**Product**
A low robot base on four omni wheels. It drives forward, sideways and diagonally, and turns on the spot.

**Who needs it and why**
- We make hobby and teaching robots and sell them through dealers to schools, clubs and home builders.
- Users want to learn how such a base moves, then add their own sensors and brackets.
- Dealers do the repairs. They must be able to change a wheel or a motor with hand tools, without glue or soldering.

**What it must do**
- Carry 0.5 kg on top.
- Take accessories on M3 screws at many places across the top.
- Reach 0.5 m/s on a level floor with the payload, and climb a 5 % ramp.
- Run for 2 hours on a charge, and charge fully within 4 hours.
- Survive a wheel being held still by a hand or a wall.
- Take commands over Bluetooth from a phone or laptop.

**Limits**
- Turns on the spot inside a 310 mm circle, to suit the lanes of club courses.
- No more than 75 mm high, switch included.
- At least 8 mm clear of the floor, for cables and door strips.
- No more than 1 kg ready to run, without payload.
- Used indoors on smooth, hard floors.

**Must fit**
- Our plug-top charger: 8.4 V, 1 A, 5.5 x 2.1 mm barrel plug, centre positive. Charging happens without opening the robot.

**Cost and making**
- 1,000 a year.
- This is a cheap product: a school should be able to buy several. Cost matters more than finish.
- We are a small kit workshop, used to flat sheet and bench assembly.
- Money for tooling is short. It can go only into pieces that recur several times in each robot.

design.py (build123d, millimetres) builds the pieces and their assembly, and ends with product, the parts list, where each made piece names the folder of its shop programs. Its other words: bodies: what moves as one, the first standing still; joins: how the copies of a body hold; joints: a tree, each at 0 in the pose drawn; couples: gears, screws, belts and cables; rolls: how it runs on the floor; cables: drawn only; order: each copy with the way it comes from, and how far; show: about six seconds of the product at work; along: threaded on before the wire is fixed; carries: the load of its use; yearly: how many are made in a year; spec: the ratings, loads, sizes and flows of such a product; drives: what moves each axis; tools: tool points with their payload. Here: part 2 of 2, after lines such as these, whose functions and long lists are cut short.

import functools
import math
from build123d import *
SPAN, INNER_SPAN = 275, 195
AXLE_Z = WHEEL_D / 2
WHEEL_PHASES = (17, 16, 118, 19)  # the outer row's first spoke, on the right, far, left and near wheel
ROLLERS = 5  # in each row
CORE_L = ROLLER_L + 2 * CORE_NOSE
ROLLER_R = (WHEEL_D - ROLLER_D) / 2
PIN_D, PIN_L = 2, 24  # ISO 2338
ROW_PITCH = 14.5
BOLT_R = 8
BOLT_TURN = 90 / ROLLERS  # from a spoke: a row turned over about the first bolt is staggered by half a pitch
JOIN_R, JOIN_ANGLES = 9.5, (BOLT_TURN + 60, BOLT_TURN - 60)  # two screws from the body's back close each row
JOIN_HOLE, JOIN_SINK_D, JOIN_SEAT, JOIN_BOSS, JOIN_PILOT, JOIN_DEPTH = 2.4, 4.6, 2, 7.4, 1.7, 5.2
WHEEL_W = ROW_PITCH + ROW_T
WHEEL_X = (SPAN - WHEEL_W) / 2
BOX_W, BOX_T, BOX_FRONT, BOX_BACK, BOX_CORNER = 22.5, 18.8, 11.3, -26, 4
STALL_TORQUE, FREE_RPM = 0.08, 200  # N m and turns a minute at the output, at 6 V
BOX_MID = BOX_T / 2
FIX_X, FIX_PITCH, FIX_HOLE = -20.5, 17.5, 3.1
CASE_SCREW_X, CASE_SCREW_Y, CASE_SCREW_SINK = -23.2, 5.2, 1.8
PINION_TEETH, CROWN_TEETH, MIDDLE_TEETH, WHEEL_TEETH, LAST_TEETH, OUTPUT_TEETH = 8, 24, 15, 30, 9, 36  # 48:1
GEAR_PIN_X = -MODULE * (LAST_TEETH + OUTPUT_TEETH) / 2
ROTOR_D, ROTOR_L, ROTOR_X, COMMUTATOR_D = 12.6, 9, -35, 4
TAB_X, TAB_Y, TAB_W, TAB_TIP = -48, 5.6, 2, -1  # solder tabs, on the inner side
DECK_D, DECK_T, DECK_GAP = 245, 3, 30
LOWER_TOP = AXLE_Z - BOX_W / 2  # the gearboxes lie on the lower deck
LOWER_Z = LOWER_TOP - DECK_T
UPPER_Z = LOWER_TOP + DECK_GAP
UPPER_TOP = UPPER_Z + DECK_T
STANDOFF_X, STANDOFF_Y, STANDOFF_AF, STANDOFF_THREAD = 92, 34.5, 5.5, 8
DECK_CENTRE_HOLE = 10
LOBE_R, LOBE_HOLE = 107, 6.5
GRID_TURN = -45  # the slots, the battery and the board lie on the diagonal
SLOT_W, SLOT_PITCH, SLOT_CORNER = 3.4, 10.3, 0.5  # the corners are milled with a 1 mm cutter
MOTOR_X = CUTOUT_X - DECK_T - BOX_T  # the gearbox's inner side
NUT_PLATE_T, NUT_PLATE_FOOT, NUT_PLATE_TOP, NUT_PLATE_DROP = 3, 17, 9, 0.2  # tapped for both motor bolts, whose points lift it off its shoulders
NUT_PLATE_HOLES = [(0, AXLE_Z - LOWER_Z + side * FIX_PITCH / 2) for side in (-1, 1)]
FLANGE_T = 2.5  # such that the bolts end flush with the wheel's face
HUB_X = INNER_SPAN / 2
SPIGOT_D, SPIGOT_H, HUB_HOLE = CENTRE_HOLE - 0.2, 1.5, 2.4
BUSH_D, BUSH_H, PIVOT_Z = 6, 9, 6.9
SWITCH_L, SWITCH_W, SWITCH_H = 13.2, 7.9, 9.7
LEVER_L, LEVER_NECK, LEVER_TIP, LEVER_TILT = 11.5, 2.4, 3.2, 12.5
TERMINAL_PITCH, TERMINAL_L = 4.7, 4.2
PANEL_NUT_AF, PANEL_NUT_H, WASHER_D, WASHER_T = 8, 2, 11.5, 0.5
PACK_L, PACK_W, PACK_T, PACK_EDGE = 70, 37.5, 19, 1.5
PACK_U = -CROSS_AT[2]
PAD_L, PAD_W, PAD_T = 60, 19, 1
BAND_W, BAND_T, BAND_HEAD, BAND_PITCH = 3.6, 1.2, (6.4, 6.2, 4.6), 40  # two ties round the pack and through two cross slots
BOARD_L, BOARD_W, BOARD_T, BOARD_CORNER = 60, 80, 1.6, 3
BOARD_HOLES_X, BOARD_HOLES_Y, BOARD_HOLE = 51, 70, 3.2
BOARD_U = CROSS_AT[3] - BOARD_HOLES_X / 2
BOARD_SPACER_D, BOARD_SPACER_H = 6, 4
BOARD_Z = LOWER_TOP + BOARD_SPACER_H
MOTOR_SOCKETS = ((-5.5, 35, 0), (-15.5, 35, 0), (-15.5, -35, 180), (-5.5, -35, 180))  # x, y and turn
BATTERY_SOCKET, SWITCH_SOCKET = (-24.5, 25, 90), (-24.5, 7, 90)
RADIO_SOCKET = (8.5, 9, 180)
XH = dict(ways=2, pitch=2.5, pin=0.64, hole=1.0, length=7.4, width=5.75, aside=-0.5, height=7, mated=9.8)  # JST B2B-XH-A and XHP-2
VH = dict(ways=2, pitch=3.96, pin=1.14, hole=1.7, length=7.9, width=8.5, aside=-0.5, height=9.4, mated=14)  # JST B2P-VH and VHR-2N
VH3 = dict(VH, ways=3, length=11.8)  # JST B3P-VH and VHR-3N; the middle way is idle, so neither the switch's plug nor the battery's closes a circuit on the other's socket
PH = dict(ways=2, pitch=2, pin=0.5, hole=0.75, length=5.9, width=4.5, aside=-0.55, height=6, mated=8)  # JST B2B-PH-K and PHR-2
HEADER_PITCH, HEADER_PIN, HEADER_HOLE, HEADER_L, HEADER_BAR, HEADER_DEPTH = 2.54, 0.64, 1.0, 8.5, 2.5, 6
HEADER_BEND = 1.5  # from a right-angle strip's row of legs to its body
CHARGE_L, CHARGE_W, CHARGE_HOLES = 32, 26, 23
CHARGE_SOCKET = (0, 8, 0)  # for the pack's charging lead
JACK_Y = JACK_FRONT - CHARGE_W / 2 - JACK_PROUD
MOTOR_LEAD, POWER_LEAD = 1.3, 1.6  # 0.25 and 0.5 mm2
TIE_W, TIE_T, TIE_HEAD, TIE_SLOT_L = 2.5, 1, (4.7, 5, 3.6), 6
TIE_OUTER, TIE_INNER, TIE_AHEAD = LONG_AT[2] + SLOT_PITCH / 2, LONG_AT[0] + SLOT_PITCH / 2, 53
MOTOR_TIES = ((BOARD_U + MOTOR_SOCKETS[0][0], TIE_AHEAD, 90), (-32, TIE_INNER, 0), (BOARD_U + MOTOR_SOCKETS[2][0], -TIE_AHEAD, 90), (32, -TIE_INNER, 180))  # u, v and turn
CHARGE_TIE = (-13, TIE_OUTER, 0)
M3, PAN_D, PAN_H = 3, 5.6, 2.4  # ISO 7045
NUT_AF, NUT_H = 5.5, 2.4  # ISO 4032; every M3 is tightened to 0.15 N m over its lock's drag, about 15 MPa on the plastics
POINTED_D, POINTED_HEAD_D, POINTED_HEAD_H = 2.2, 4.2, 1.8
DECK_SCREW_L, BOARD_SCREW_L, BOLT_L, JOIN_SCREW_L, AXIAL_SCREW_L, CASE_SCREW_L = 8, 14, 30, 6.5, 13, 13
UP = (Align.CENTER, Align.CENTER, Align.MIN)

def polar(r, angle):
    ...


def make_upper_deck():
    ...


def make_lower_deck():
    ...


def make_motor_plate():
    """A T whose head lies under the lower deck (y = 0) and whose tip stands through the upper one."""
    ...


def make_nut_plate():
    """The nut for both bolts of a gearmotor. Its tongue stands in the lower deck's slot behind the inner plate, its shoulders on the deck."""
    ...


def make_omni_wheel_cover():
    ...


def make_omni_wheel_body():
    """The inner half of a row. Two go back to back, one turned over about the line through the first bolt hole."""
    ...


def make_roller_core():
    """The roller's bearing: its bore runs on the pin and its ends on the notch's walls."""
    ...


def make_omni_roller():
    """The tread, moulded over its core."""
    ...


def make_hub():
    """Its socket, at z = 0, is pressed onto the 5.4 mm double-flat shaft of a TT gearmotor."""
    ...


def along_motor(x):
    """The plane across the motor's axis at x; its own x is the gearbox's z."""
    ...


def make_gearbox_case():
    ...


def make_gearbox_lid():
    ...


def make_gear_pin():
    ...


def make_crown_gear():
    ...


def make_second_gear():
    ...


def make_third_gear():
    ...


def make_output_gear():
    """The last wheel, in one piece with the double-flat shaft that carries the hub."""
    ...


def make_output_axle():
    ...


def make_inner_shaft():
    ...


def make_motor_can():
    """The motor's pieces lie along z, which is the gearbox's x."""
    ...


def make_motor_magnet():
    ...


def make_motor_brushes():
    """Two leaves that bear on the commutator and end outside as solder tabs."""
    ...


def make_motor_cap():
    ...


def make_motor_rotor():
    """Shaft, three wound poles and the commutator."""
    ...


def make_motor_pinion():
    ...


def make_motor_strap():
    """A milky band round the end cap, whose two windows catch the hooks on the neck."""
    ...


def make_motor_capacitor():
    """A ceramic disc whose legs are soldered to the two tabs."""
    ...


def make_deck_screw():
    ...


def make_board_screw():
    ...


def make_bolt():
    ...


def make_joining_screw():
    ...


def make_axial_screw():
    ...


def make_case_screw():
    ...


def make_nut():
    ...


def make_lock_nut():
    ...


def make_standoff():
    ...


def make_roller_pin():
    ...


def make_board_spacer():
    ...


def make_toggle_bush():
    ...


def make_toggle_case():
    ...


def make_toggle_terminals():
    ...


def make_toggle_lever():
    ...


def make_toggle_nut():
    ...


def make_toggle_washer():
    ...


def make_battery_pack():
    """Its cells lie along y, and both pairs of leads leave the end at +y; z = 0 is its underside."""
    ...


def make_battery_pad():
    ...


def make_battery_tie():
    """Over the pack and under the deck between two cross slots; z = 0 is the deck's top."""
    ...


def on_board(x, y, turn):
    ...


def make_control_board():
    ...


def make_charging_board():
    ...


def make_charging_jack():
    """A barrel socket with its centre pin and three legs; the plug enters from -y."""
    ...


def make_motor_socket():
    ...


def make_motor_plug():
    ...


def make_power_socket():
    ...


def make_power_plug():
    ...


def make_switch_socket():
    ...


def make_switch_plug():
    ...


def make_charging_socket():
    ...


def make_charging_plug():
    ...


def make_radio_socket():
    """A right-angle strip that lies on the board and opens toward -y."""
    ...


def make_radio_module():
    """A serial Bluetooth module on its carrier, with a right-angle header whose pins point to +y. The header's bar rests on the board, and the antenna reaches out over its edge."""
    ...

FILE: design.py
def make_cable_tie():
    """Round two leads and the bar between two slots; z = 0 is the deck's top."""
    bar, top = SLOT_PITCH - SLOT_W, MOTOR_LEAD + 0.2
    with BuildPart() as tie:
        with BuildSketch(Plane.YZ):
            with Locations((0, (top - DECK_T) / 2)):
                RectangleRounded(bar + 2 * TIE_T, DECK_T + top + 2 * TIE_T, TIE_T)
                Rectangle(bar, DECK_T + top, mode=Mode.SUBTRACT)
        extrude(amount=TIE_W / 2, both=True)
        with Locations((0, bar / 2 + TIE_HEAD[1] / 2 - TIE_T / 2, 0)):
            Box(*TIE_HEAD, align=UP)
    return tie.part


# ---------------------------------------------------------------- where the pieces stand

FLIP = Rot(180, 0, 0)
STATIONS = [Rot(0, 0, 90 * k) for k in range(4)]  # right, far, left, near
GRID = Rot(0, 0, GRID_TURN)
MOTORS = [s * Plane((MOTOR_X, 0, AXLE_Z), x_dir=(0, -1, 0), z_dir=(1, 0, 0)).location for s in STATIONS]
CANS = [m * along_motor(0).location for m in MOTORS]
PLATES = [s * Plane((x, -FIX_X, LOWER_Z), x_dir=(0, 1, 0), z_dir=(1, 0, 0)).location for s in STATIONS for x in (MOTOR_X - DECK_T, MOTOR_X + BOX_T)]
NUT_PLATES = [inner * Pos(0, 0, -NUT_PLATE_T) for inner in PLATES[::2]]
FIXINGS = [m * Pos(FIX_X, side * FIX_PITCH / 2) for m in MOTORS for side in (-1, 1)]
STANDOFFS = [s * Pos(STANDOFF_X, -STANDOFF_Y) for s in STATIONS]

# A wheel's frame lies in its middle, z outward, x through the first bolt; a row's frame lies in its seam.
WHEELS = [s * Plane((WHEEL_X, 0, AXLE_Z), x_dir=(0, 1, 0), z_dir=(1, 0, 0)).location * Rot(0, 0, phase - BOLT_TURN) for s, phase in zip(STATIONS, WHEEL_PHASES)]
ROWS = [w * side * Pos(0, 0, ROW_PITCH / 2) * Rot(0, 0, BOLT_TURN) for w in WHEELS for side in (Location(), FLIP)]
BODIES = [row * FLIP for row in ROWS]
ROLLER_PLACES = [row * Rot(0, 0, (k + 0.5) * 360 / ROLLERS) * Pos(ROLLER_R, 0) * Rot(90, 0, 0) for row in ROWS for k in range(ROLLERS)]
WHEEL_BOLTS = [w * Rot(0, 0, 120 * k) * Pos(BOLT_R, 0) for w in WHEELS for k in range(3)]


def meshed(angle, count, mate, way):
    """The turn of a gear of mate teeth that lies in the direction way from one of count teeth, turned by angle."""
    return way + 180 + (way - angle) * count / mate + 180 / mate


OUTPUT_TURNS = [phase - BOLT_TURN + 180 for phase in WHEEL_PHASES]
THIRD_TURNS = [meshed(a, OUTPUT_TEETH, LAST_TEETH, 180) for a in OUTPUT_TURNS]
SECOND_TURNS = [meshed(a, WHEEL_TEETH, MIDDLE_TEETH, 0) for a in THIRD_TURNS]
CROWN_TURNS = [meshed(a, WHEEL_TEETH, MIDDLE_TEETH, 180) for a in SECOND_TURNS]
ROTOR_TURNS = [180 + (180 - a) * CROWN_TEETH / PINION_TEETH + 180 / PINION_TEETH for a in CROWN_TURNS]
OUTPUTS = [m * Rot(0, 0, a) for m, a in zip(MOTORS, OUTPUT_TURNS)]
GEAR_PINS = [m * Pos(GEAR_PIN_X, 0) for m in MOTORS]
ROTORS = [c * Rot(0, 0, a) for c, a in zip(CANS, ROTOR_TURNS)]

SWITCH_Z = UPPER_Z - PANEL_NUT_H
SWITCH = GRID * Pos(0, -LOBE_R, SWITCH_Z) * Rot(0, 0, 90)
LEVER = SWITCH * Pos(0, 0, PIVOT_Z)
BATTERY = GRID * Pos(PACK_U, 0, LOWER_TOP)
BOARD = GRID * Pos(BOARD_U, 0, BOARD_Z)
CHARGING = GRID * Pos(0, LOBE_R, BOARD_Z) * Rot(0, 0, 180)
BOARD_FIXINGS = [*[BOARD * Pos(i * BOARD_HOLES_X / 2, j * BOARD_HOLES_Y / 2) for i in (-1, 1) for j in (-1, 1)], *[CHARGING * Pos(i * CHARGE_HOLES / 2, 0) for i in (-1, 1)]]
CHARGE_PLUG = CHARGING * Pos(0, 0, BOARD_T) * on_board(*CHARGE_SOCKET)
MOTOR_PLUGS = [BOARD * Pos(0, 0, BOARD_T) * on_board(*place) for place in MOTOR_SOCKETS]
BATTERY_PLUG = BOARD * Pos(0, 0, BOARD_T) * on_board(*BATTERY_SOCKET)
SWITCH_PLUG = BOARD * Pos(0, 0, BOARD_T) * on_board(*SWITCH_SOCKET)
RADIO = BOARD * Pos(0, 0, BOARD_T) * on_board(*RADIO_SOCKET)


def copies(piece, places, then=Location()):
    return [place * then * piece for place in places]


if __name__ == "__main__":
    deck_screw, bolt, lock_nut, toggle_nut = make_deck_screw(), make_bolt(), make_lock_nut(), make_toggle_nut()
    assembly = Compound(children=[
        Pos(0, 0, LOWER_Z) * make_lower_deck(),  # Lower deck-1
        Pos(0, 0, UPPER_Z) * make_upper_deck(),  # Upper deck-1
        *copies(make_standoff(), STANDOFFS, Pos(0, 0, LOWER_TOP)),  # Standoff
        *copies(deck_screw, STANDOFFS, Pos(0, 0, LOWER_Z) * FLIP),  # Deck screw
        *copies(deck_screw, STANDOFFS, Pos(0, 0, UPPER_TOP)),  # Deck screw
        *copies(make_motor_plate(), PLATES),  # Motor plate
        *copies(bolt, FIXINGS, Pos(0, 0, BOX_T + DECK_T)),  # Motor bolt
        *copies(make_nut_plate(), NUT_PLATES),  # Nut plate
        *copies(make_gearbox_case(), MOTORS),  # Gearbox case
        *copies(make_gearbox_lid(), MOTORS),  # Gearbox lid
        *copies(make_case_screw(), [m * Pos(CASE_SCREW_X, side * CASE_SCREW_Y, BOX_T - CASE_SCREW_SINK) for m in MOTORS for side in (-1, 1)]),  # Gearbox screw
        *copies(make_gear_pin(), GEAR_PINS),  # Gear pin
        *copies(make_crown_gear(), [p * Rot(0, 0, a) for p, a in zip(GEAR_PINS, CROWN_TURNS)]),  # Crown gear
        *copies(make_second_gear(), [m * Rot(0, 0, a) for m, a in zip(MOTORS, SECOND_TURNS)]),  # Second gear
        *copies(make_third_gear(), [p * Rot(0, 0, a) for p, a in zip(GEAR_PINS, THIRD_TURNS)]),  # Third gear
        *copies(make_output_gear(), OUTPUTS),  # Output gear
        *copies(make_output_axle(), OUTPUTS),  # Output axle
        *copies(make_inner_shaft(), OUTPUTS),  # Inner shaft
        *copies(make_motor_can(), CANS),  # Motor can
        *copies(make_motor_magnet(), [c * Rot(0, 0, a) for c in CANS for a in (0, 180)]),  # Motor magnet
        *copies(make_motor_cap(), CANS),  # Motor cap
        *copies(make_motor_brushes(), CANS),  # Motor terminals
        *copies(make_motor_rotor(), ROTORS),  # Motor rotor
        *copies(make_motor_pinion(), ROTORS),  # Motor pinion
        *copies(make_motor_strap(), CANS),  # Motor strap
        *copies(make_motor_capacitor(), CANS),  # Motor capacitor
        *copies(make_hub(), WHEELS, Pos(0, 0, HUB_X - WHEEL_X)),  # Hub
        *copies(make_axial_screw(), WHEELS, Pos(0, 0, SPIGOT_H - WHEEL_W / 2)),  # Axial screw
        *copies(make_omni_wheel_body(), BODIES),  # Omni wheel body
        *copies(make_omni_wheel_cover(), ROWS),  # Omni wheel cover
        *copies(make_joining_screw(), [body * Pos(*polar(JOIN_R, a), JOIN_SEAT) for body in BODIES for a in JOIN_ANGLES]),  # Joining screw
        *copies(make_omni_roller(), ROLLER_PLACES),  # Omni roller
        *copies(make_roller_core(), ROLLER_PLACES),  # Roller core
        *copies(make_roller_pin(), ROLLER_PLACES, Pos(0, 0, -PIN_L / 2)),  # Roller pin
        *copies(bolt, WHEEL_BOLTS, Pos(0, 0, -WHEEL_W / 2 - FLANGE_T) * FLIP),  # Wheel bolt
        *copies(make_nut(), WHEEL_BOLTS, Pos(0, 0, WHEEL_W / 2 - NUT_H) * Rot(0, 0, 30)),  # Wheel nut
        SWITCH * make_toggle_bush(),  # Toggle bush-1
        SWITCH * make_toggle_case(),  # Toggle case-1
        SWITCH * make_toggle_terminals(),  # Toggle terminals-1
        SWITCH * make_toggle_lever(),  # Toggle lever-1
        SWITCH * toggle_nut,  # Toggle nut-1
        SWITCH * Pos(0, 0, UPPER_TOP - SWITCH_Z + WASHER_T) * toggle_nut,  # Toggle nut-2
        SWITCH * Pos(0, 0, UPPER_TOP - SWITCH_Z) * make_toggle_washer(),  # Toggle washer-1
        BATTERY * make_battery_pad(),  # Battery pad-1
        BATTERY * Pos(0, 0, PAD_T) * make_battery_pack(),  # Battery pack-1
        *copies(make_battery_tie(), [BATTERY * Pos(0, side * BAND_PITCH / 2) for side in (-1, 1)]),  # Battery tie
        BOARD * make_control_board(),  # Control board-1
        CHARGING * make_charging_board(),  # Charging board-1
        CHARGING * Pos(0, JACK_Y, BOARD_T) * make_charging_jack(),  # Charging jack-1
        CHARGE_PLUG * make_charging_socket(),  # Charging socket-1
        CHARGE_PLUG * make_charging_plug(),  # Charging plug-1
        *copies(make_board_spacer(), BOARD_FIXINGS, Pos(0, 0, -BOARD_SPACER_H)),  # Board spacer
        *copies(make_board_screw(), BOARD_FIXINGS, Pos(0, 0, BOARD_T)),  # Board screw
        *copies(lock_nut, BOARD_FIXINGS, Pos(0, 0, LOWER_Z - BOARD_Z) * FLIP),  # Deck nut
        *copies(make_motor_socket(), MOTOR_PLUGS),  # Motor socket
        *copies(make_motor_plug(), MOTOR_PLUGS),  # Motor plug
        BATTERY_PLUG * make_power_socket(),  # Power socket-1
        BATTERY_PLUG * make_power_plug(),  # Power plug-1
        SWITCH_PLUG * make_switch_socket(),  # Switch socket-1
        SWITCH_PLUG * make_switch_plug(),  # Switch plug-1
        RADIO * make_radio_socket(),  # Radio socket-1
        RADIO * Pos(0, -HEADER_BEND - HEADER_L) * make_radio_module(),  # Radio module-1
        *copies(make_cable_tie(), [GRID * Pos(0, 0, LOWER_TOP) * on_board(*tie) for tie in (*MOTOR_TIES, CHARGE_TIE)]),  # Cable tie
    ])


# ---------------------------------------------------------------- the product

def at(place, x=0, y=0, z=0):
    return [round(c, 3) for c in (place * Pos(x, y, z)).position]


def way(place, x=0, y=0, z=1):
    return [round(c, 6) for c in ((place * Pos(x, y, z)).position - place.position).normalized()]


def named(piece, group, each=1):
    """The copies of a piece in the given group (a wheel, a motor, a row), counted from 0."""
    return [f"{piece}-{group * each + k + 1}" for k in range(each)]


def put(names, source, travel):
    return {"put": names, "from": source, "travel": travel}


ABOVE, BELOW = [0, 0, 1], [0, 0, -1]
CASE_PARTS = {"Gearbox case": 1, "Gearbox lid": 1, "Gearbox screw": 2, "Gear pin": 1, "Motor can": 1, "Motor magnet": 2, "Motor cap": 1, "Motor terminals": 1, "Motor strap": 1}
TURNING_PARTS = ("Crown gear", "Second gear", "Third gear", "Output gear", "Output axle", "Inner shaft", "Motor rotor", "Motor pinion")
WHEEL_PARTS = {"Output gear": 1, "Output axle": 1, "Inner shaft": 1, "Hub": 1, "Axial screw": 1, "Omni wheel body": 2, "Omni wheel cover": 2, "Joining screw": 4,
               "Roller pin": 2 * ROLLERS, "Wheel bolt": 3, "Wheel nut": 3}

bodies, joints, couples, drives, joins = {"frame": ["Lower deck-1"]}, [], [], [], []
for k, motor in enumerate(MOTORS):
    n = k + 1
    bodies[f"wheel {n}"] = [name for piece, each in WHEEL_PARTS.items() for name in named(piece, k, each)]
    joints.append({"name": f"wheel {n}", "type": "hinge", "on": "frame", "moves": f"wheel {n}", "at": at(WHEELS[k]), "axis": way(motor)})
    driver = f"wheel {n}", f"Output gear-{n}"
    for body, parts, place, ratio in ((f"third gear {n}", ["Third gear"], GEAR_PINS[k] * Pos(0, 0, BOX_MID), OUTPUT_TEETH / LAST_TEETH),
                                      (f"second gear {n}", ["Second gear"], motor * Pos(0, 0, BOX_MID), WHEEL_TEETH / MIDDLE_TEETH),
                                      (f"crown gear {n}", ["Crown gear"], GEAR_PINS[k] * Pos(0, 0, BOX_MID), WHEEL_TEETH / MIDDLE_TEETH),
                                      (f"rotor {n}", ["Motor pinion", "Motor rotor"], CANS[k] * Pos(0, 0, ROTOR_X), CROWN_TEETH / PINION_TEETH)):
        bodies[body] = [f"{piece}-{n}" for piece in parts]
        joints.append({"name": body, "type": "hinge", "on": "frame", "moves": body, "at": at(place), "axis": way(place)})
        couples.append({"follows": body, "drive": driver[0], "ratio": -ratio, "between": [bodies[body][0], driver[1]]})
        driver = body, bodies[body][0]
    drives.append({"joint": f"wheel {n}", "by": [f"Motor can-{n}", f"Motor rotor-{n}"], "rated": STALL_TORQUE / 4, "peak": STALL_TORQUE, "speed": FREE_RPM * 6})
    joins += [[f"Motor capacitor-{n}", f"Motor terminals-{n}", "solder"], [f"Motor socket-{n}", "Control board-1", "solder"],
              [f"Motor plug-{n}", f"Motor socket-{n}", "press"], [f"Cable tie-{n}", "Lower deck-1", "tie"], [f"Hub-{n}", f"Output gear-{n}", "press"],
              *[[nut, *named("Omni wheel cover", 2 * k), "press"] for nut in named("Wheel nut", k, 3)]]
for k, place in enumerate(ROLLER_PLACES):
    bodies[f"roller {k + 1}"] = [f"Roller core-{k + 1}", f"Omni roller-{k + 1}"]
    joins.append([f"Omni roller-{k + 1}", f"Roller core-{k + 1}", "overmould"])
    joints.append({"name": f"roller {k + 1}", "type": "hinge", "on": f"wheel {k // (2 * ROLLERS) + 1}", "moves": f"roller {k + 1}", "at": at(place), "axis": way(place)})
bodies["toggle"] = ["Toggle lever-1"]
joints.append({"name": "toggle", "type": "hinge", "on": "frame", "moves": "toggle", "at": at(LEVER), "axis": way(LEVER, 0, 1, 0), "range": [0, 2 * LEVER_TILT],
               "holds_by": ["Toggle lever-1", "Toggle bush-1"]})
for n in (1, 2):
    joins += [[f"Battery tie-{n}", "Lower deck-1", "tie"], [f"Battery tie-{n}", "Battery pack-1", "tie"]]
joins += [["Power socket-1", "Control board-1", "solder"], ["Power plug-1", "Power socket-1", "press"],
          ["Switch socket-1", "Control board-1", "solder"], ["Switch plug-1", "Switch socket-1", "press"],
          ["Radio socket-1", "Control board-1", "solder"], ["Radio module-1", "Radio socket-1", "press"],
          ["Battery pad-1", "Lower deck-1", "glue"], ["Battery pack-1", "Battery pad-1", "glue"], ["Cable tie-5", "Lower deck-1", "tie"],
          ["Charging jack-1", "Charging board-1", "solder"], ["Charging socket-1", "Charging board-1", "solder"], ["Charging plug-1", "Charging socket-1", "press"]]


def row_steps(row):
    """The cover lies on its face and takes five rollers, each with its tread moulded on; the body is screwed down on them."""
    up = way(BODIES[row])
    steps = [{"put": named("Omni wheel cover", row)}]
    if row % 2 == 0:
        steps.append(put(named("Wheel nut", row // 2, 3), way(ROWS[row]), 6))
    for r in range(row * ROLLERS, (row + 1) * ROLLERS):
        along = way(ROLLER_PLACES[r])
        steps += [{"group": f"pinned roller {r + 1}", "steps": [{"put": named("Roller core", r)}, put(named("Omni roller", r), along, CORE_L), put(named("Roller pin", r), along, PIN_L)]},
                  put([f"@pinned roller {r + 1}"], up, 15)]
    return steps + [put(named("Omni wheel body", row), up, 15), put(named("Joining screw", row, 2), up, 15)]


def wheel_steps(k):
    """Two closed rows are stacked back to back on their pegs, the one with the nuts below; hub and bolts come from above."""
    back = way(WHEELS[k], z=-1)
    return [*row_steps(2 * k), {"group": f"inner row {k + 1}", "steps": row_steps(2 * k + 1)}, put([f"@inner row {k + 1}"], back, 10),
            put(named("Hub", k), back, 6), put(named("Wheel bolt", k, 3), back, BOLT_L + 2)]


def motor_steps(k):
    """The deck lies on the plates' heads and the nut plate stands in its slot, so one arm holds the gearmotor and the other drives the bolts."""
    out, back = way(MOTORS[k]), way(MOTORS[k], z=-1)
    unit = [name for piece, each in CASE_PARTS.items() for name in named(piece, k, each)] + [f"{piece}-{k + 1}" for piece in TURNING_PARTS]
    return [put(named("Nut plate", k), ABOVE, 40), {"group": f"gearmotor {k + 1}", "steps": [{"put": unit}, put(named("Motor capacitor", k), back, 8)]},
            put([f"@gearmotor {k + 1}"], ABOVE, 40), put(named("Motor bolt", k, 2), out, BOLT_L + 2)]


def over_lever(names, rise, side=1):
    """Along the leaning lever, then straight along the bush."""
    return {"put": names, "path": [[0, 0, side * rise], [side * (LEVER_L + 2) * c for c in way(LEVER * Rot(0, -LEVER_TILT, 0))]]}


# The eight plates stand on their heads in a nest, and the lower deck goes down over them. Each wheel is pressed on while the inner shaft's end is backed up.
# Leads are soldered to motors and switch before these go in; the switch's plug goes on last, under the raised upper deck
order = [{"put": named("Motor plate", 0, 8)}, put(["Lower deck-1"], ABOVE, 45), *[step for k in range(4) for step in motor_steps(k)],
         put(named("Standoff", 0, 4), ABOVE, 30), put(named("Deck screw", 0, 4), BELOW, 10),
         put(["Battery pad-1"], ABOVE, 30), put(["Battery pack-1"], ABOVE, 30), {"put": named("Battery tie", 0, 2), "in_place": "tied"},
         {"group": "board", "steps": [{"put": ["Control board-1"]}, put([*named("Motor socket", 0, 4), "Power socket-1", "Switch socket-1", "Radio socket-1"], ABOVE, 8),
                                      put(["Radio module-1"], way(RADIO, 0, -1, 0), 25)]},
         {"group": "charging", "steps": [{"put": ["Charging board-1"]}, put(["Charging jack-1", "Charging socket-1"], ABOVE, 8)]},
         put(named("Board spacer", 0, 6), ABOVE, 30), put(["@board"], ABOVE, 35), put(["@charging"], ABOVE, 30),
         put(named("Board screw", 0, 6), ABOVE, 20), put(named("Deck nut", 0, 6), BELOW, 6),
         put([*named("Motor plug", 0, 4), "Power plug-1", "Switch plug-1", "Charging plug-1"], ABOVE, 15), {"put": named("Cable tie", 0, 5), "in_place": "tied"},
         *[step for k in range(4) for step in ({"group": f"omni wheel {k + 1}", "steps": wheel_steps(k)}, put([f"@omni wheel {k + 1}"], way(WHEELS[k]), 20),
                                               put(named("Axial screw", k), way(WHEELS[k]), 42))],
         {"group": "switch", "steps": [{"put": ["Toggle bush-1", "Toggle case-1", "Toggle terminals-1", "Toggle lever-1"]}, over_lever(["Toggle nut-1"], BUSH_H)]},
         {"group": "top", "steps": [{"put": ["Upper deck-1"]}, over_lever(["@switch"], BUSH_H - PANEL_NUT_H, -1), over_lever(["Toggle washer-1"], BUSH_H / 2), over_lever(["Toggle nut-2"], BUSH_H / 2)]},
         put(["@top"], ABOVE, 30), put(named("Deck screw", 1, 4), ABOVE, 10)]

# Rails
#   Battery, 7.4 V (8.4 full), 5 A lasting: pack -> J1 -> fuse F1 -> J2 -> toggle -> J2 -> Q1 against reverse polarity -> VB.
#     0.7 A running free, 1.5 A at rated torque, 3.7 A at most, when all four motors start or stall. F1 holds 2 A and trips at 3.5 A.
#     The toggle breaks 5 A DC and is the only stop by hand; the controller stops the motors after 0.5 s without a command. The VH plugs bear 10 A.
#     J1 has two ways; J2 has three, of which the outer two are wired, so the two plugs can't be mistaken for each other.
#   VM, 6.35 V, 4 A, from the step-down converter U3 on VB: both bridges. After bridge and fuse it leaves a motor 6 V at its rated torque.
#   VIN, from VB through the diode D3, so that the controller's USB lead can't feed VB or VM while the toggle is off.
#   +5V, 80 mA, from the controller's regulator: the bridges' logic, the lamp and the radio on J7.
#   Charging, 8.4 V, 1 A, about 3 hours, from a plug-top charger for two lithium cells (constant current, then constant voltage; centre plus):
#     jack at the far rim -> fuse of 1.5 A -> PH plug of 2 A -> the pack's charging lead. The pack's own board balances the cells and cuts off when they are full, empty or hot.
#   Each has a resettable fuse that holds 0.35 A, as a rule opens above 0.5 A, and is sure to open at 0.75 A, so in every lasting stall.
#   TB6612 channels of 1 A lasting and 3.2 A peak; XH plugs of 3 A; a red and a black lead each.
#   right: U1 A, F2, J3.  far: U1 B, F3, J4.  left: U2 A, F4, J5.  near: U2 B, F5, J6.
# There is no brake, encoder or fan. The pack's voltage goes through a divider to A7.
def lead(d, colour, start, leaves, between, end, arrives):
    """A lead through the given points, each passed in the direction from its neighbour before to the one after."""
    points = [Vector(*start), *between, Vector(*end)]
    heads = [Vector(*leaves), *[(b - p).normalized() + (p - a).normalized() for a, p, b in zip(points, points[1:], points[2:])], Vector(*arrives)]
    return {"d": d, "finish": f"{colour} plastic", "through": [["frame", [round(c, 2) for c in p], [round(c, 3) for c in h.normalized()]] for p, h in zip(points, heads)]}


def beside(route, offset):
    """A route of (u, v, z) on the slots' grid, moved to its left by offset."""
    points = [Vector(*at(GRID, *p)) for p in route]
    runs = [b - a for a, b in zip([points[0], *points], [*points[1:], points[-1]])]
    return [p + Vector(-run.Y, run.X, 0).normalized() * offset for p, run in zip(points, runs)]


def motor_leads(k):
    """Over the board's edge, down to the deck, through a tie and up to the motor's tabs."""
    side = 1 if k < 2 else -1
    u, tie, edge = side * (BOARD_U + MOTOR_SOCKETS[k][0]), side * MOTOR_TIES[k][0], BOARD_W / 2
    if k % 2 == 0:
        route = [(u, edge - 0.5, 39), (u, edge + 4, 33), (u, edge + 4.7, 26), (u, TIE_AHEAD - 2.5, ON_DECK), (u, TIE_AHEAD + 2.5, ON_DECK), ((u + 8) / 2, 70, ON_DECK + 2.5)]
    else:
        route = [(u, edge + 0.5, 40.5), (u, edge + 6, 33), (u - 2, TIE_INNER + 0.5, 24), (u - 9, TIE_INNER, ON_DECK + 0.5), (tie + 6, TIE_INNER, ON_DECK), (tie, TIE_INNER, ON_DECK),
                 (tie - 6, TIE_INNER, ON_DECK), (-52, 43.5, ON_DECK), (-58.5, 36, ON_DECK), (-60, 20, ON_DECK + 1), (-68, 9, ON_DECK + 3)]
    leads = []
    for colour, pin in (("red", -1), ("black", 1)):
        tab = (TAB_X, pin * (TAB_Y + 0.15))
        between = beside([(side * a, side * b, z) for a, b, z in route], -pin * (MOTOR_LEAD / 2 + 0.1)) + [Vector(*at(MOTORS[k], *tab, TAB_TIP - 8))]
        leads.append(lead(MOTOR_LEAD, colour, at(MOTOR_PLUGS[k], pin * XH["pitch"] / 2, 0, XH["mated"]), ABOVE, between, at(MOTORS[k], *tab, TAB_TIP), way(MOTORS[k])))
    return leads


def power_lead(colour, plug_place, kind, side, route, end, arrives):
    """From the first or the last way of a plug."""
    return lead(POWER_LEAD, colour, at(plug_place, side * (kind["ways"] - 1) * kind["pitch"] / 2, 0, kind["mated"]), ABOVE, beside(route, 0), end, arrives)


def pack_end(x):
    """Where a lead leaves the pack, and its way into it."""
    return at(BATTERY, x, PACK_L / 2, PAD_T + PACK_T / 2), way(BATTERY, 0, -1, 0)


def charging_lead(colour, pin):
    """From the charging board down to the deck, through a tie and up to the pack."""
    tie, aside = CHARGE_TIE[0], pin * (MOTOR_LEAD / 2 + 0.1)
    route = [(0, 94, 37.5), (0, 87, 31), (-0.5, 77, 22.5), (tie + 7, TIE_OUTER + 0.7, ON_DECK), (tie + 2, TIE_OUTER, ON_DECK), (tie - 3, TIE_OUTER, ON_DECK),
             (tie - 14, 62, ON_DECK + 2), (PACK_U + 4, 50, 27.5)]
    return lead(MOTOR_LEAD, colour, at(CHARGE_PLUG, pin * PH["pitch"] / 2, 0, PH["mated"]), ABOVE, beside(route, -aside), *pack_end(4 - aside))


ON_DECK = LOWER_TOP + MOTOR_LEAD / 2 + 0.1
TERMINAL_Z = -SWITCH_H - TERMINAL_L / 2
cables = [*[one for k in range(4) for one in motor_leads(k)], charging_lead("red", -1), charging_lead("black", 1),
          power_lead("red", BATTERY_PLUG, VH, -1, [(-5, 25.5, 44.3), (-5, 31.5, 46.8), (-5.5, 42.5, 44), (-12, 51, 37), (-21, 47, 31)], *pack_end(11)),
          power_lead("black", BATTERY_PLUG, VH, 1, [(-5, 28.8, 42.6), (-5.2, 33, 44.3), (-6.5, 41, 41.5), (-11.5, 48, 35.5), (-18.5, 44.5, 30.5)], *pack_end(14)),
          power_lead("black", SWITCH_PLUG, VH3, 1, [(-5, 8.5, 44), (-5, 2.5, 46.5), (-5, -10, 46.8), (-5, -42, 46), (16, -62, 43), (24, -84, 41), (18, -102, 38), (8, -LOBE_R, 35.8)],
                     at(SWITCH, 0, -1, TERMINAL_Z), way(SWITCH, 0, 1, 0)),
          power_lead("black", SWITCH_PLUG, VH3, -1, [(-5, 1.1, 42.4), (-5, -3.8, 44.2), (-5, -12, 44.3), (-4, -42, 43.5), (19, -60, 41), (28, -84, 40), (21, -105, 38), (8, -LOBE_R - TERMINAL_PITCH, 35.8)],
                     at(SWITCH, -TERMINAL_PITCH, -1, TERMINAL_Z), way(SWITCH, 0, 1, 0))]

GEARMOTOR = "TT gear motor 1:48 with crown and spur gearbox, 6 V, 200 rpm, 1 A at stall, shaft on both sides"
TOGGLE = "toggle switch M6, on-on, SPDT, silver contacts for direct current, 5 A 28 V"
PACK = "lithium-ion battery pack 2 x 18650 in series, 7.4 V 2.6 Ah, 5 A, with protection and balancing board, thermistor, power lead and charging lead"


def unit(name, material, finish, grams, **more):
    return {"bought": name, "material": material, "finish": finish, "grams": grams, **more}


def thread(male, d, pitch, start, end):
    return {"male": male, "d": d, "pitch": pitch, "from": [0, 0, start], "to": [0, 0, end]}


product = {
    "name": "Four-wheel omni robot platform",
    "yearly": 1000,
    "pieces": {
        "Upper deck": {"folder": "upper_deck", "material": "polycarbonate", "finish": "black plastic"},
        "Lower deck": {"folder": "lower_deck", "material": "polycarbonate", "finish": "black plastic"},
        "Motor plate": {"folder": "motor_plate", "material": "polycarbonate", "finish": "black plastic"},
        "Omni wheel body": {"folder": "wheel_body", "material": "ABS", "finish": "#f2d21a plastic"},
        "Omni wheel cover": {"folder": "wheel_cover", "material": "ABS", "finish": "#f2d21a plastic"},
        "Omni roller": {"folder": "roller", "material": "TPE", "finish": "black rubber"},
        "Roller core": {"folder": "roller_core", "material": "acetal (POM)", "finish": "black plastic"},
        "Nut plate": {"folder": "nut_plate", "material": "mild steel S235", "finish": "zinc steel",
                      "threads": [{"male": False, "d": M3, "pitch": 0.5, "from": [x, y, NUT_PLATE_T], "to": [x, y, 0]} for x, y in NUT_PLATE_HOLES]},
        "Hub": {"folder": "hub", "material": "zinc", "finish": "nickel"},
        "Control board": {"folder": "control_board", "material": "FR4", "finish": "blue plastic"},
        "Charging board": {"folder": "charging_board", "material": "FR4", "finish": "blue plastic"},
        "Roller pin": {"bought": f"ISO2338 {PIN_D}x{PIN_L}"},
        "Deck screw": {"bought": f"ISO7045 M3x{DECK_SCREW_L}"},  # ordered with a polyamide locking patch, DIN 267-28, since liquid lock cracks polycarbonate
        "Board screw": {"bought": f"ISO7045 M3x{BOARD_SCREW_L}"},
        "Motor bolt": {"bought": f"ISO7045 M3x{BOLT_L}"},  # ordered with a polyamide locking patch at its tip, DIN 267-28
        "Wheel bolt": {"bought": f"ISO7045 M3x{BOLT_L}", "finish": "nickel"},  # ordered with a polyamide locking patch at its tip, DIN 267-28
        "Joining screw": {"bought": f"TAPPING {POINTED_D}x{JOIN_SCREW_L}"},
        "Axial screw": {"bought": f"TAPPING {POINTED_D}x{AXIAL_SCREW_L}"},
        "Wheel nut": {"bought": "ISO4032 M3", "finish": "nickel"},
        "Deck nut": {"bought": "ISO10511 M3"},
        "Standoff": unit("hexagon standoff M3 x 30, female-female, 5.5 across flats, brass", "brass", "brass", 5.9,
                         threads=[thread(False, M3, 0.5, 0, STANDOFF_THREAD), thread(False, M3, 0.5, DECK_GAP, DECK_GAP - STANDOFF_THREAD)]),
        "Board spacer": unit("round spacer M3 x 4, bore 3.2, outside 6, nylon", "pa6", "natural white nylon", 0.09),

        "Gearbox case": unit(GEARMOTOR, "abs", "#e8c020 plastic", 3.4),
        "Gearbox lid": unit(GEARMOTOR, "abs", "#e8c020 plastic", 3.4),
        "Gearbox screw": unit(GEARMOTOR, "steel", "zinc steel", 0.35),
        "Gear pin": unit(GEARMOTOR, "steel", "steel", 0.45),
        "Crown gear": unit(GEARMOTOR, "acetal", "white plastic", 0.65),
        "Second gear": unit(GEARMOTOR, "acetal", "white plastic", 0.8),
        "Third gear": unit(GEARMOTOR, "acetal", "white plastic", 0.55),
        "Output gear": unit(GEARMOTOR, "acetal", "white plastic", 1.1),
        "Output axle": unit(GEARMOTOR, "steel", "steel", 0.5),
        "Inner shaft": unit(GEARMOTOR, "acetal", "white plastic", 0.3),
        "Motor can": unit(GEARMOTOR, "steel", "zinc steel", 6.3),
        "Motor magnet": unit(GEARMOTOR, "ferrite", "dark grey ceramic", 1.8),
        "Motor cap": unit(GEARMOTOR, "nylon", "white plastic", 0.7),
        "Motor terminals": unit(GEARMOTOR, "phosphor bronze", "brass", 0.15),
        "Motor rotor": unit(GEARMOTOR, "steel, copper", "copper", 6.5),
        "Motor pinion": unit(GEARMOTOR, "acetal", "white plastic", 0.05),
        "Motor strap": unit(GEARMOTOR, "pvc", "#d8d6c4 plastic", 0.4, flexible=True),
        "Motor capacitor": unit("ceramic disc capacitor 100 nF 50 V, motor suppression", "ceramic", "#c8782a plastic", 0.1),
        "Toggle bush": unit(TOGGLE, "brass", "chrome", 1.7, threads=[thread(True, BUSH_D, 0.75, 0, BUSH_H)]),
        "Toggle case": unit(TOGGLE, "thermoset plastic", "black plastic", 1.2),
        "Toggle terminals": unit(TOGGLE, "brass", "tinned", 0.18),
        "Toggle lever": unit(TOGGLE, "brass", "chrome", 0.8),
        "Toggle nut": unit("thin panel nut M6 x 0.75, 8 across flats", "brass", "chrome", 0.35, threads=[thread(False, BUSH_D, 0.75, 0, PANEL_NUT_H)]),
        "Toggle washer": unit("panel washer with tab, 6.2 x 11.5 x 0.5", "steel", "chrome", 0.3),
        "Battery pack": unit(PACK, "lithium-ion cell", "#5a48b0 plastic", 98),
        "Battery pad": unit("double-sided foam tape 19 x 1, cut to 60", "foam", "black foam", 0.3),
        "Battery tie": unit("cable tie 3.6 x 200, nylon, 180 N", "pa66", "black nylon", 0.7, flexible=True),
        "Charging jack": unit("DC barrel socket 5.5 x 2.1, for boards, 24 V 2.5 A", "pbt, nickel-plated brass", "black plastic", 1.65),
        "Charging socket": unit("JST PH socket B2B-PH-K, 2 pins, 2 A", "pa66, tinned brass", "white plastic", 0.15),
        "Charging plug": unit("JST PH plug PHR-2 with crimp contacts, 2 A", "pa66, tinned bronze", "white plastic", 0.15),
        "Motor socket": unit("JST XH socket B2B-XH-A, 2 pins, 3 A", "pa66, tinned brass", "white plastic", 0.25),
        "Motor plug": unit("JST XH plug XHP-2 with crimp contacts, 3 A", "pa66, tinned bronze", "white plastic", 0.25),
        "Power socket": unit("JST VH socket B2P-VH, 2 pins, 10 A", "pa66, tinned brass", "white plastic", 0.6),
        "Power plug": unit("JST VH plug VHR-2N with crimp contacts, 10 A", "pa66, tinned brass", "white plastic", 0.7),
        "Switch socket": unit("JST VH socket B3P-VH, 3 pins, 10 A", "pa66, tinned brass", "white plastic", 0.9),
        "Switch plug": unit("JST VH plug VHR-3N with crimp contacts in its outer ways, 10 A", "pa66, tinned brass", "white plastic", 0.9),
        "Radio socket": unit("four-way right-angle socket strip for the radio, 2.54 mm pitch, 3 A", "pbt, glass-filled", "black plastic", 0.2),
        "Radio module": unit("dual-mode Bluetooth radio module, serial profile and Low Energy, HC-06 outline and pins, with right-angle header, 5 V 40 mA, 3.3 V signals", "FR4", "blue plastic", 3.5),
        "Cable tie": unit("cable tie 2.5 x 100, nylon, 80 N", "pa66", "black nylon", 0.15, flexible=True),
    },
    "bodies": bodies,
    "joins": joins,
    "joints": joints,
    "couples": couples,
    "drives": drives,
    "tools": [{"on": "Upper deck-1", "at": at(GRID, 0, DECK_CENTRE_HOLE, UPPER_TOP), "payload_kg": 0.5}],
    "carries": [{"on": ["Upper deck-1"], "newtons": 5}],
    "cables": cables,
    "order": order,
    "rolls": {"along": way(GRID, 0, 1, 0), "wheels": [[f"wheel {k + 1}", *named("Omni roller", k, 2 * ROLLERS)] for k in range(4)]},
    "show": [{"move": {"toggle": 2 * LEVER_TILT}, "seconds": 0.5}, {"move": {"roll": 250}, "seconds": 2}, {"move": {"roll": -100}, "seconds": 2}, {"move": {"roll": 0}, "seconds": 1},
             {"move": {"toggle": 0}, "seconds": 0.5}],
    "spec": {"size": [SPAN, SPAN, None], "grams": 850, "volts": 7.4, "watts": 7, "run_hours": 2,
             "loads": [{"joint": f"wheel {k + 1}", "newton_metres": STALL_TORQUE} for k in range(4)]},
}
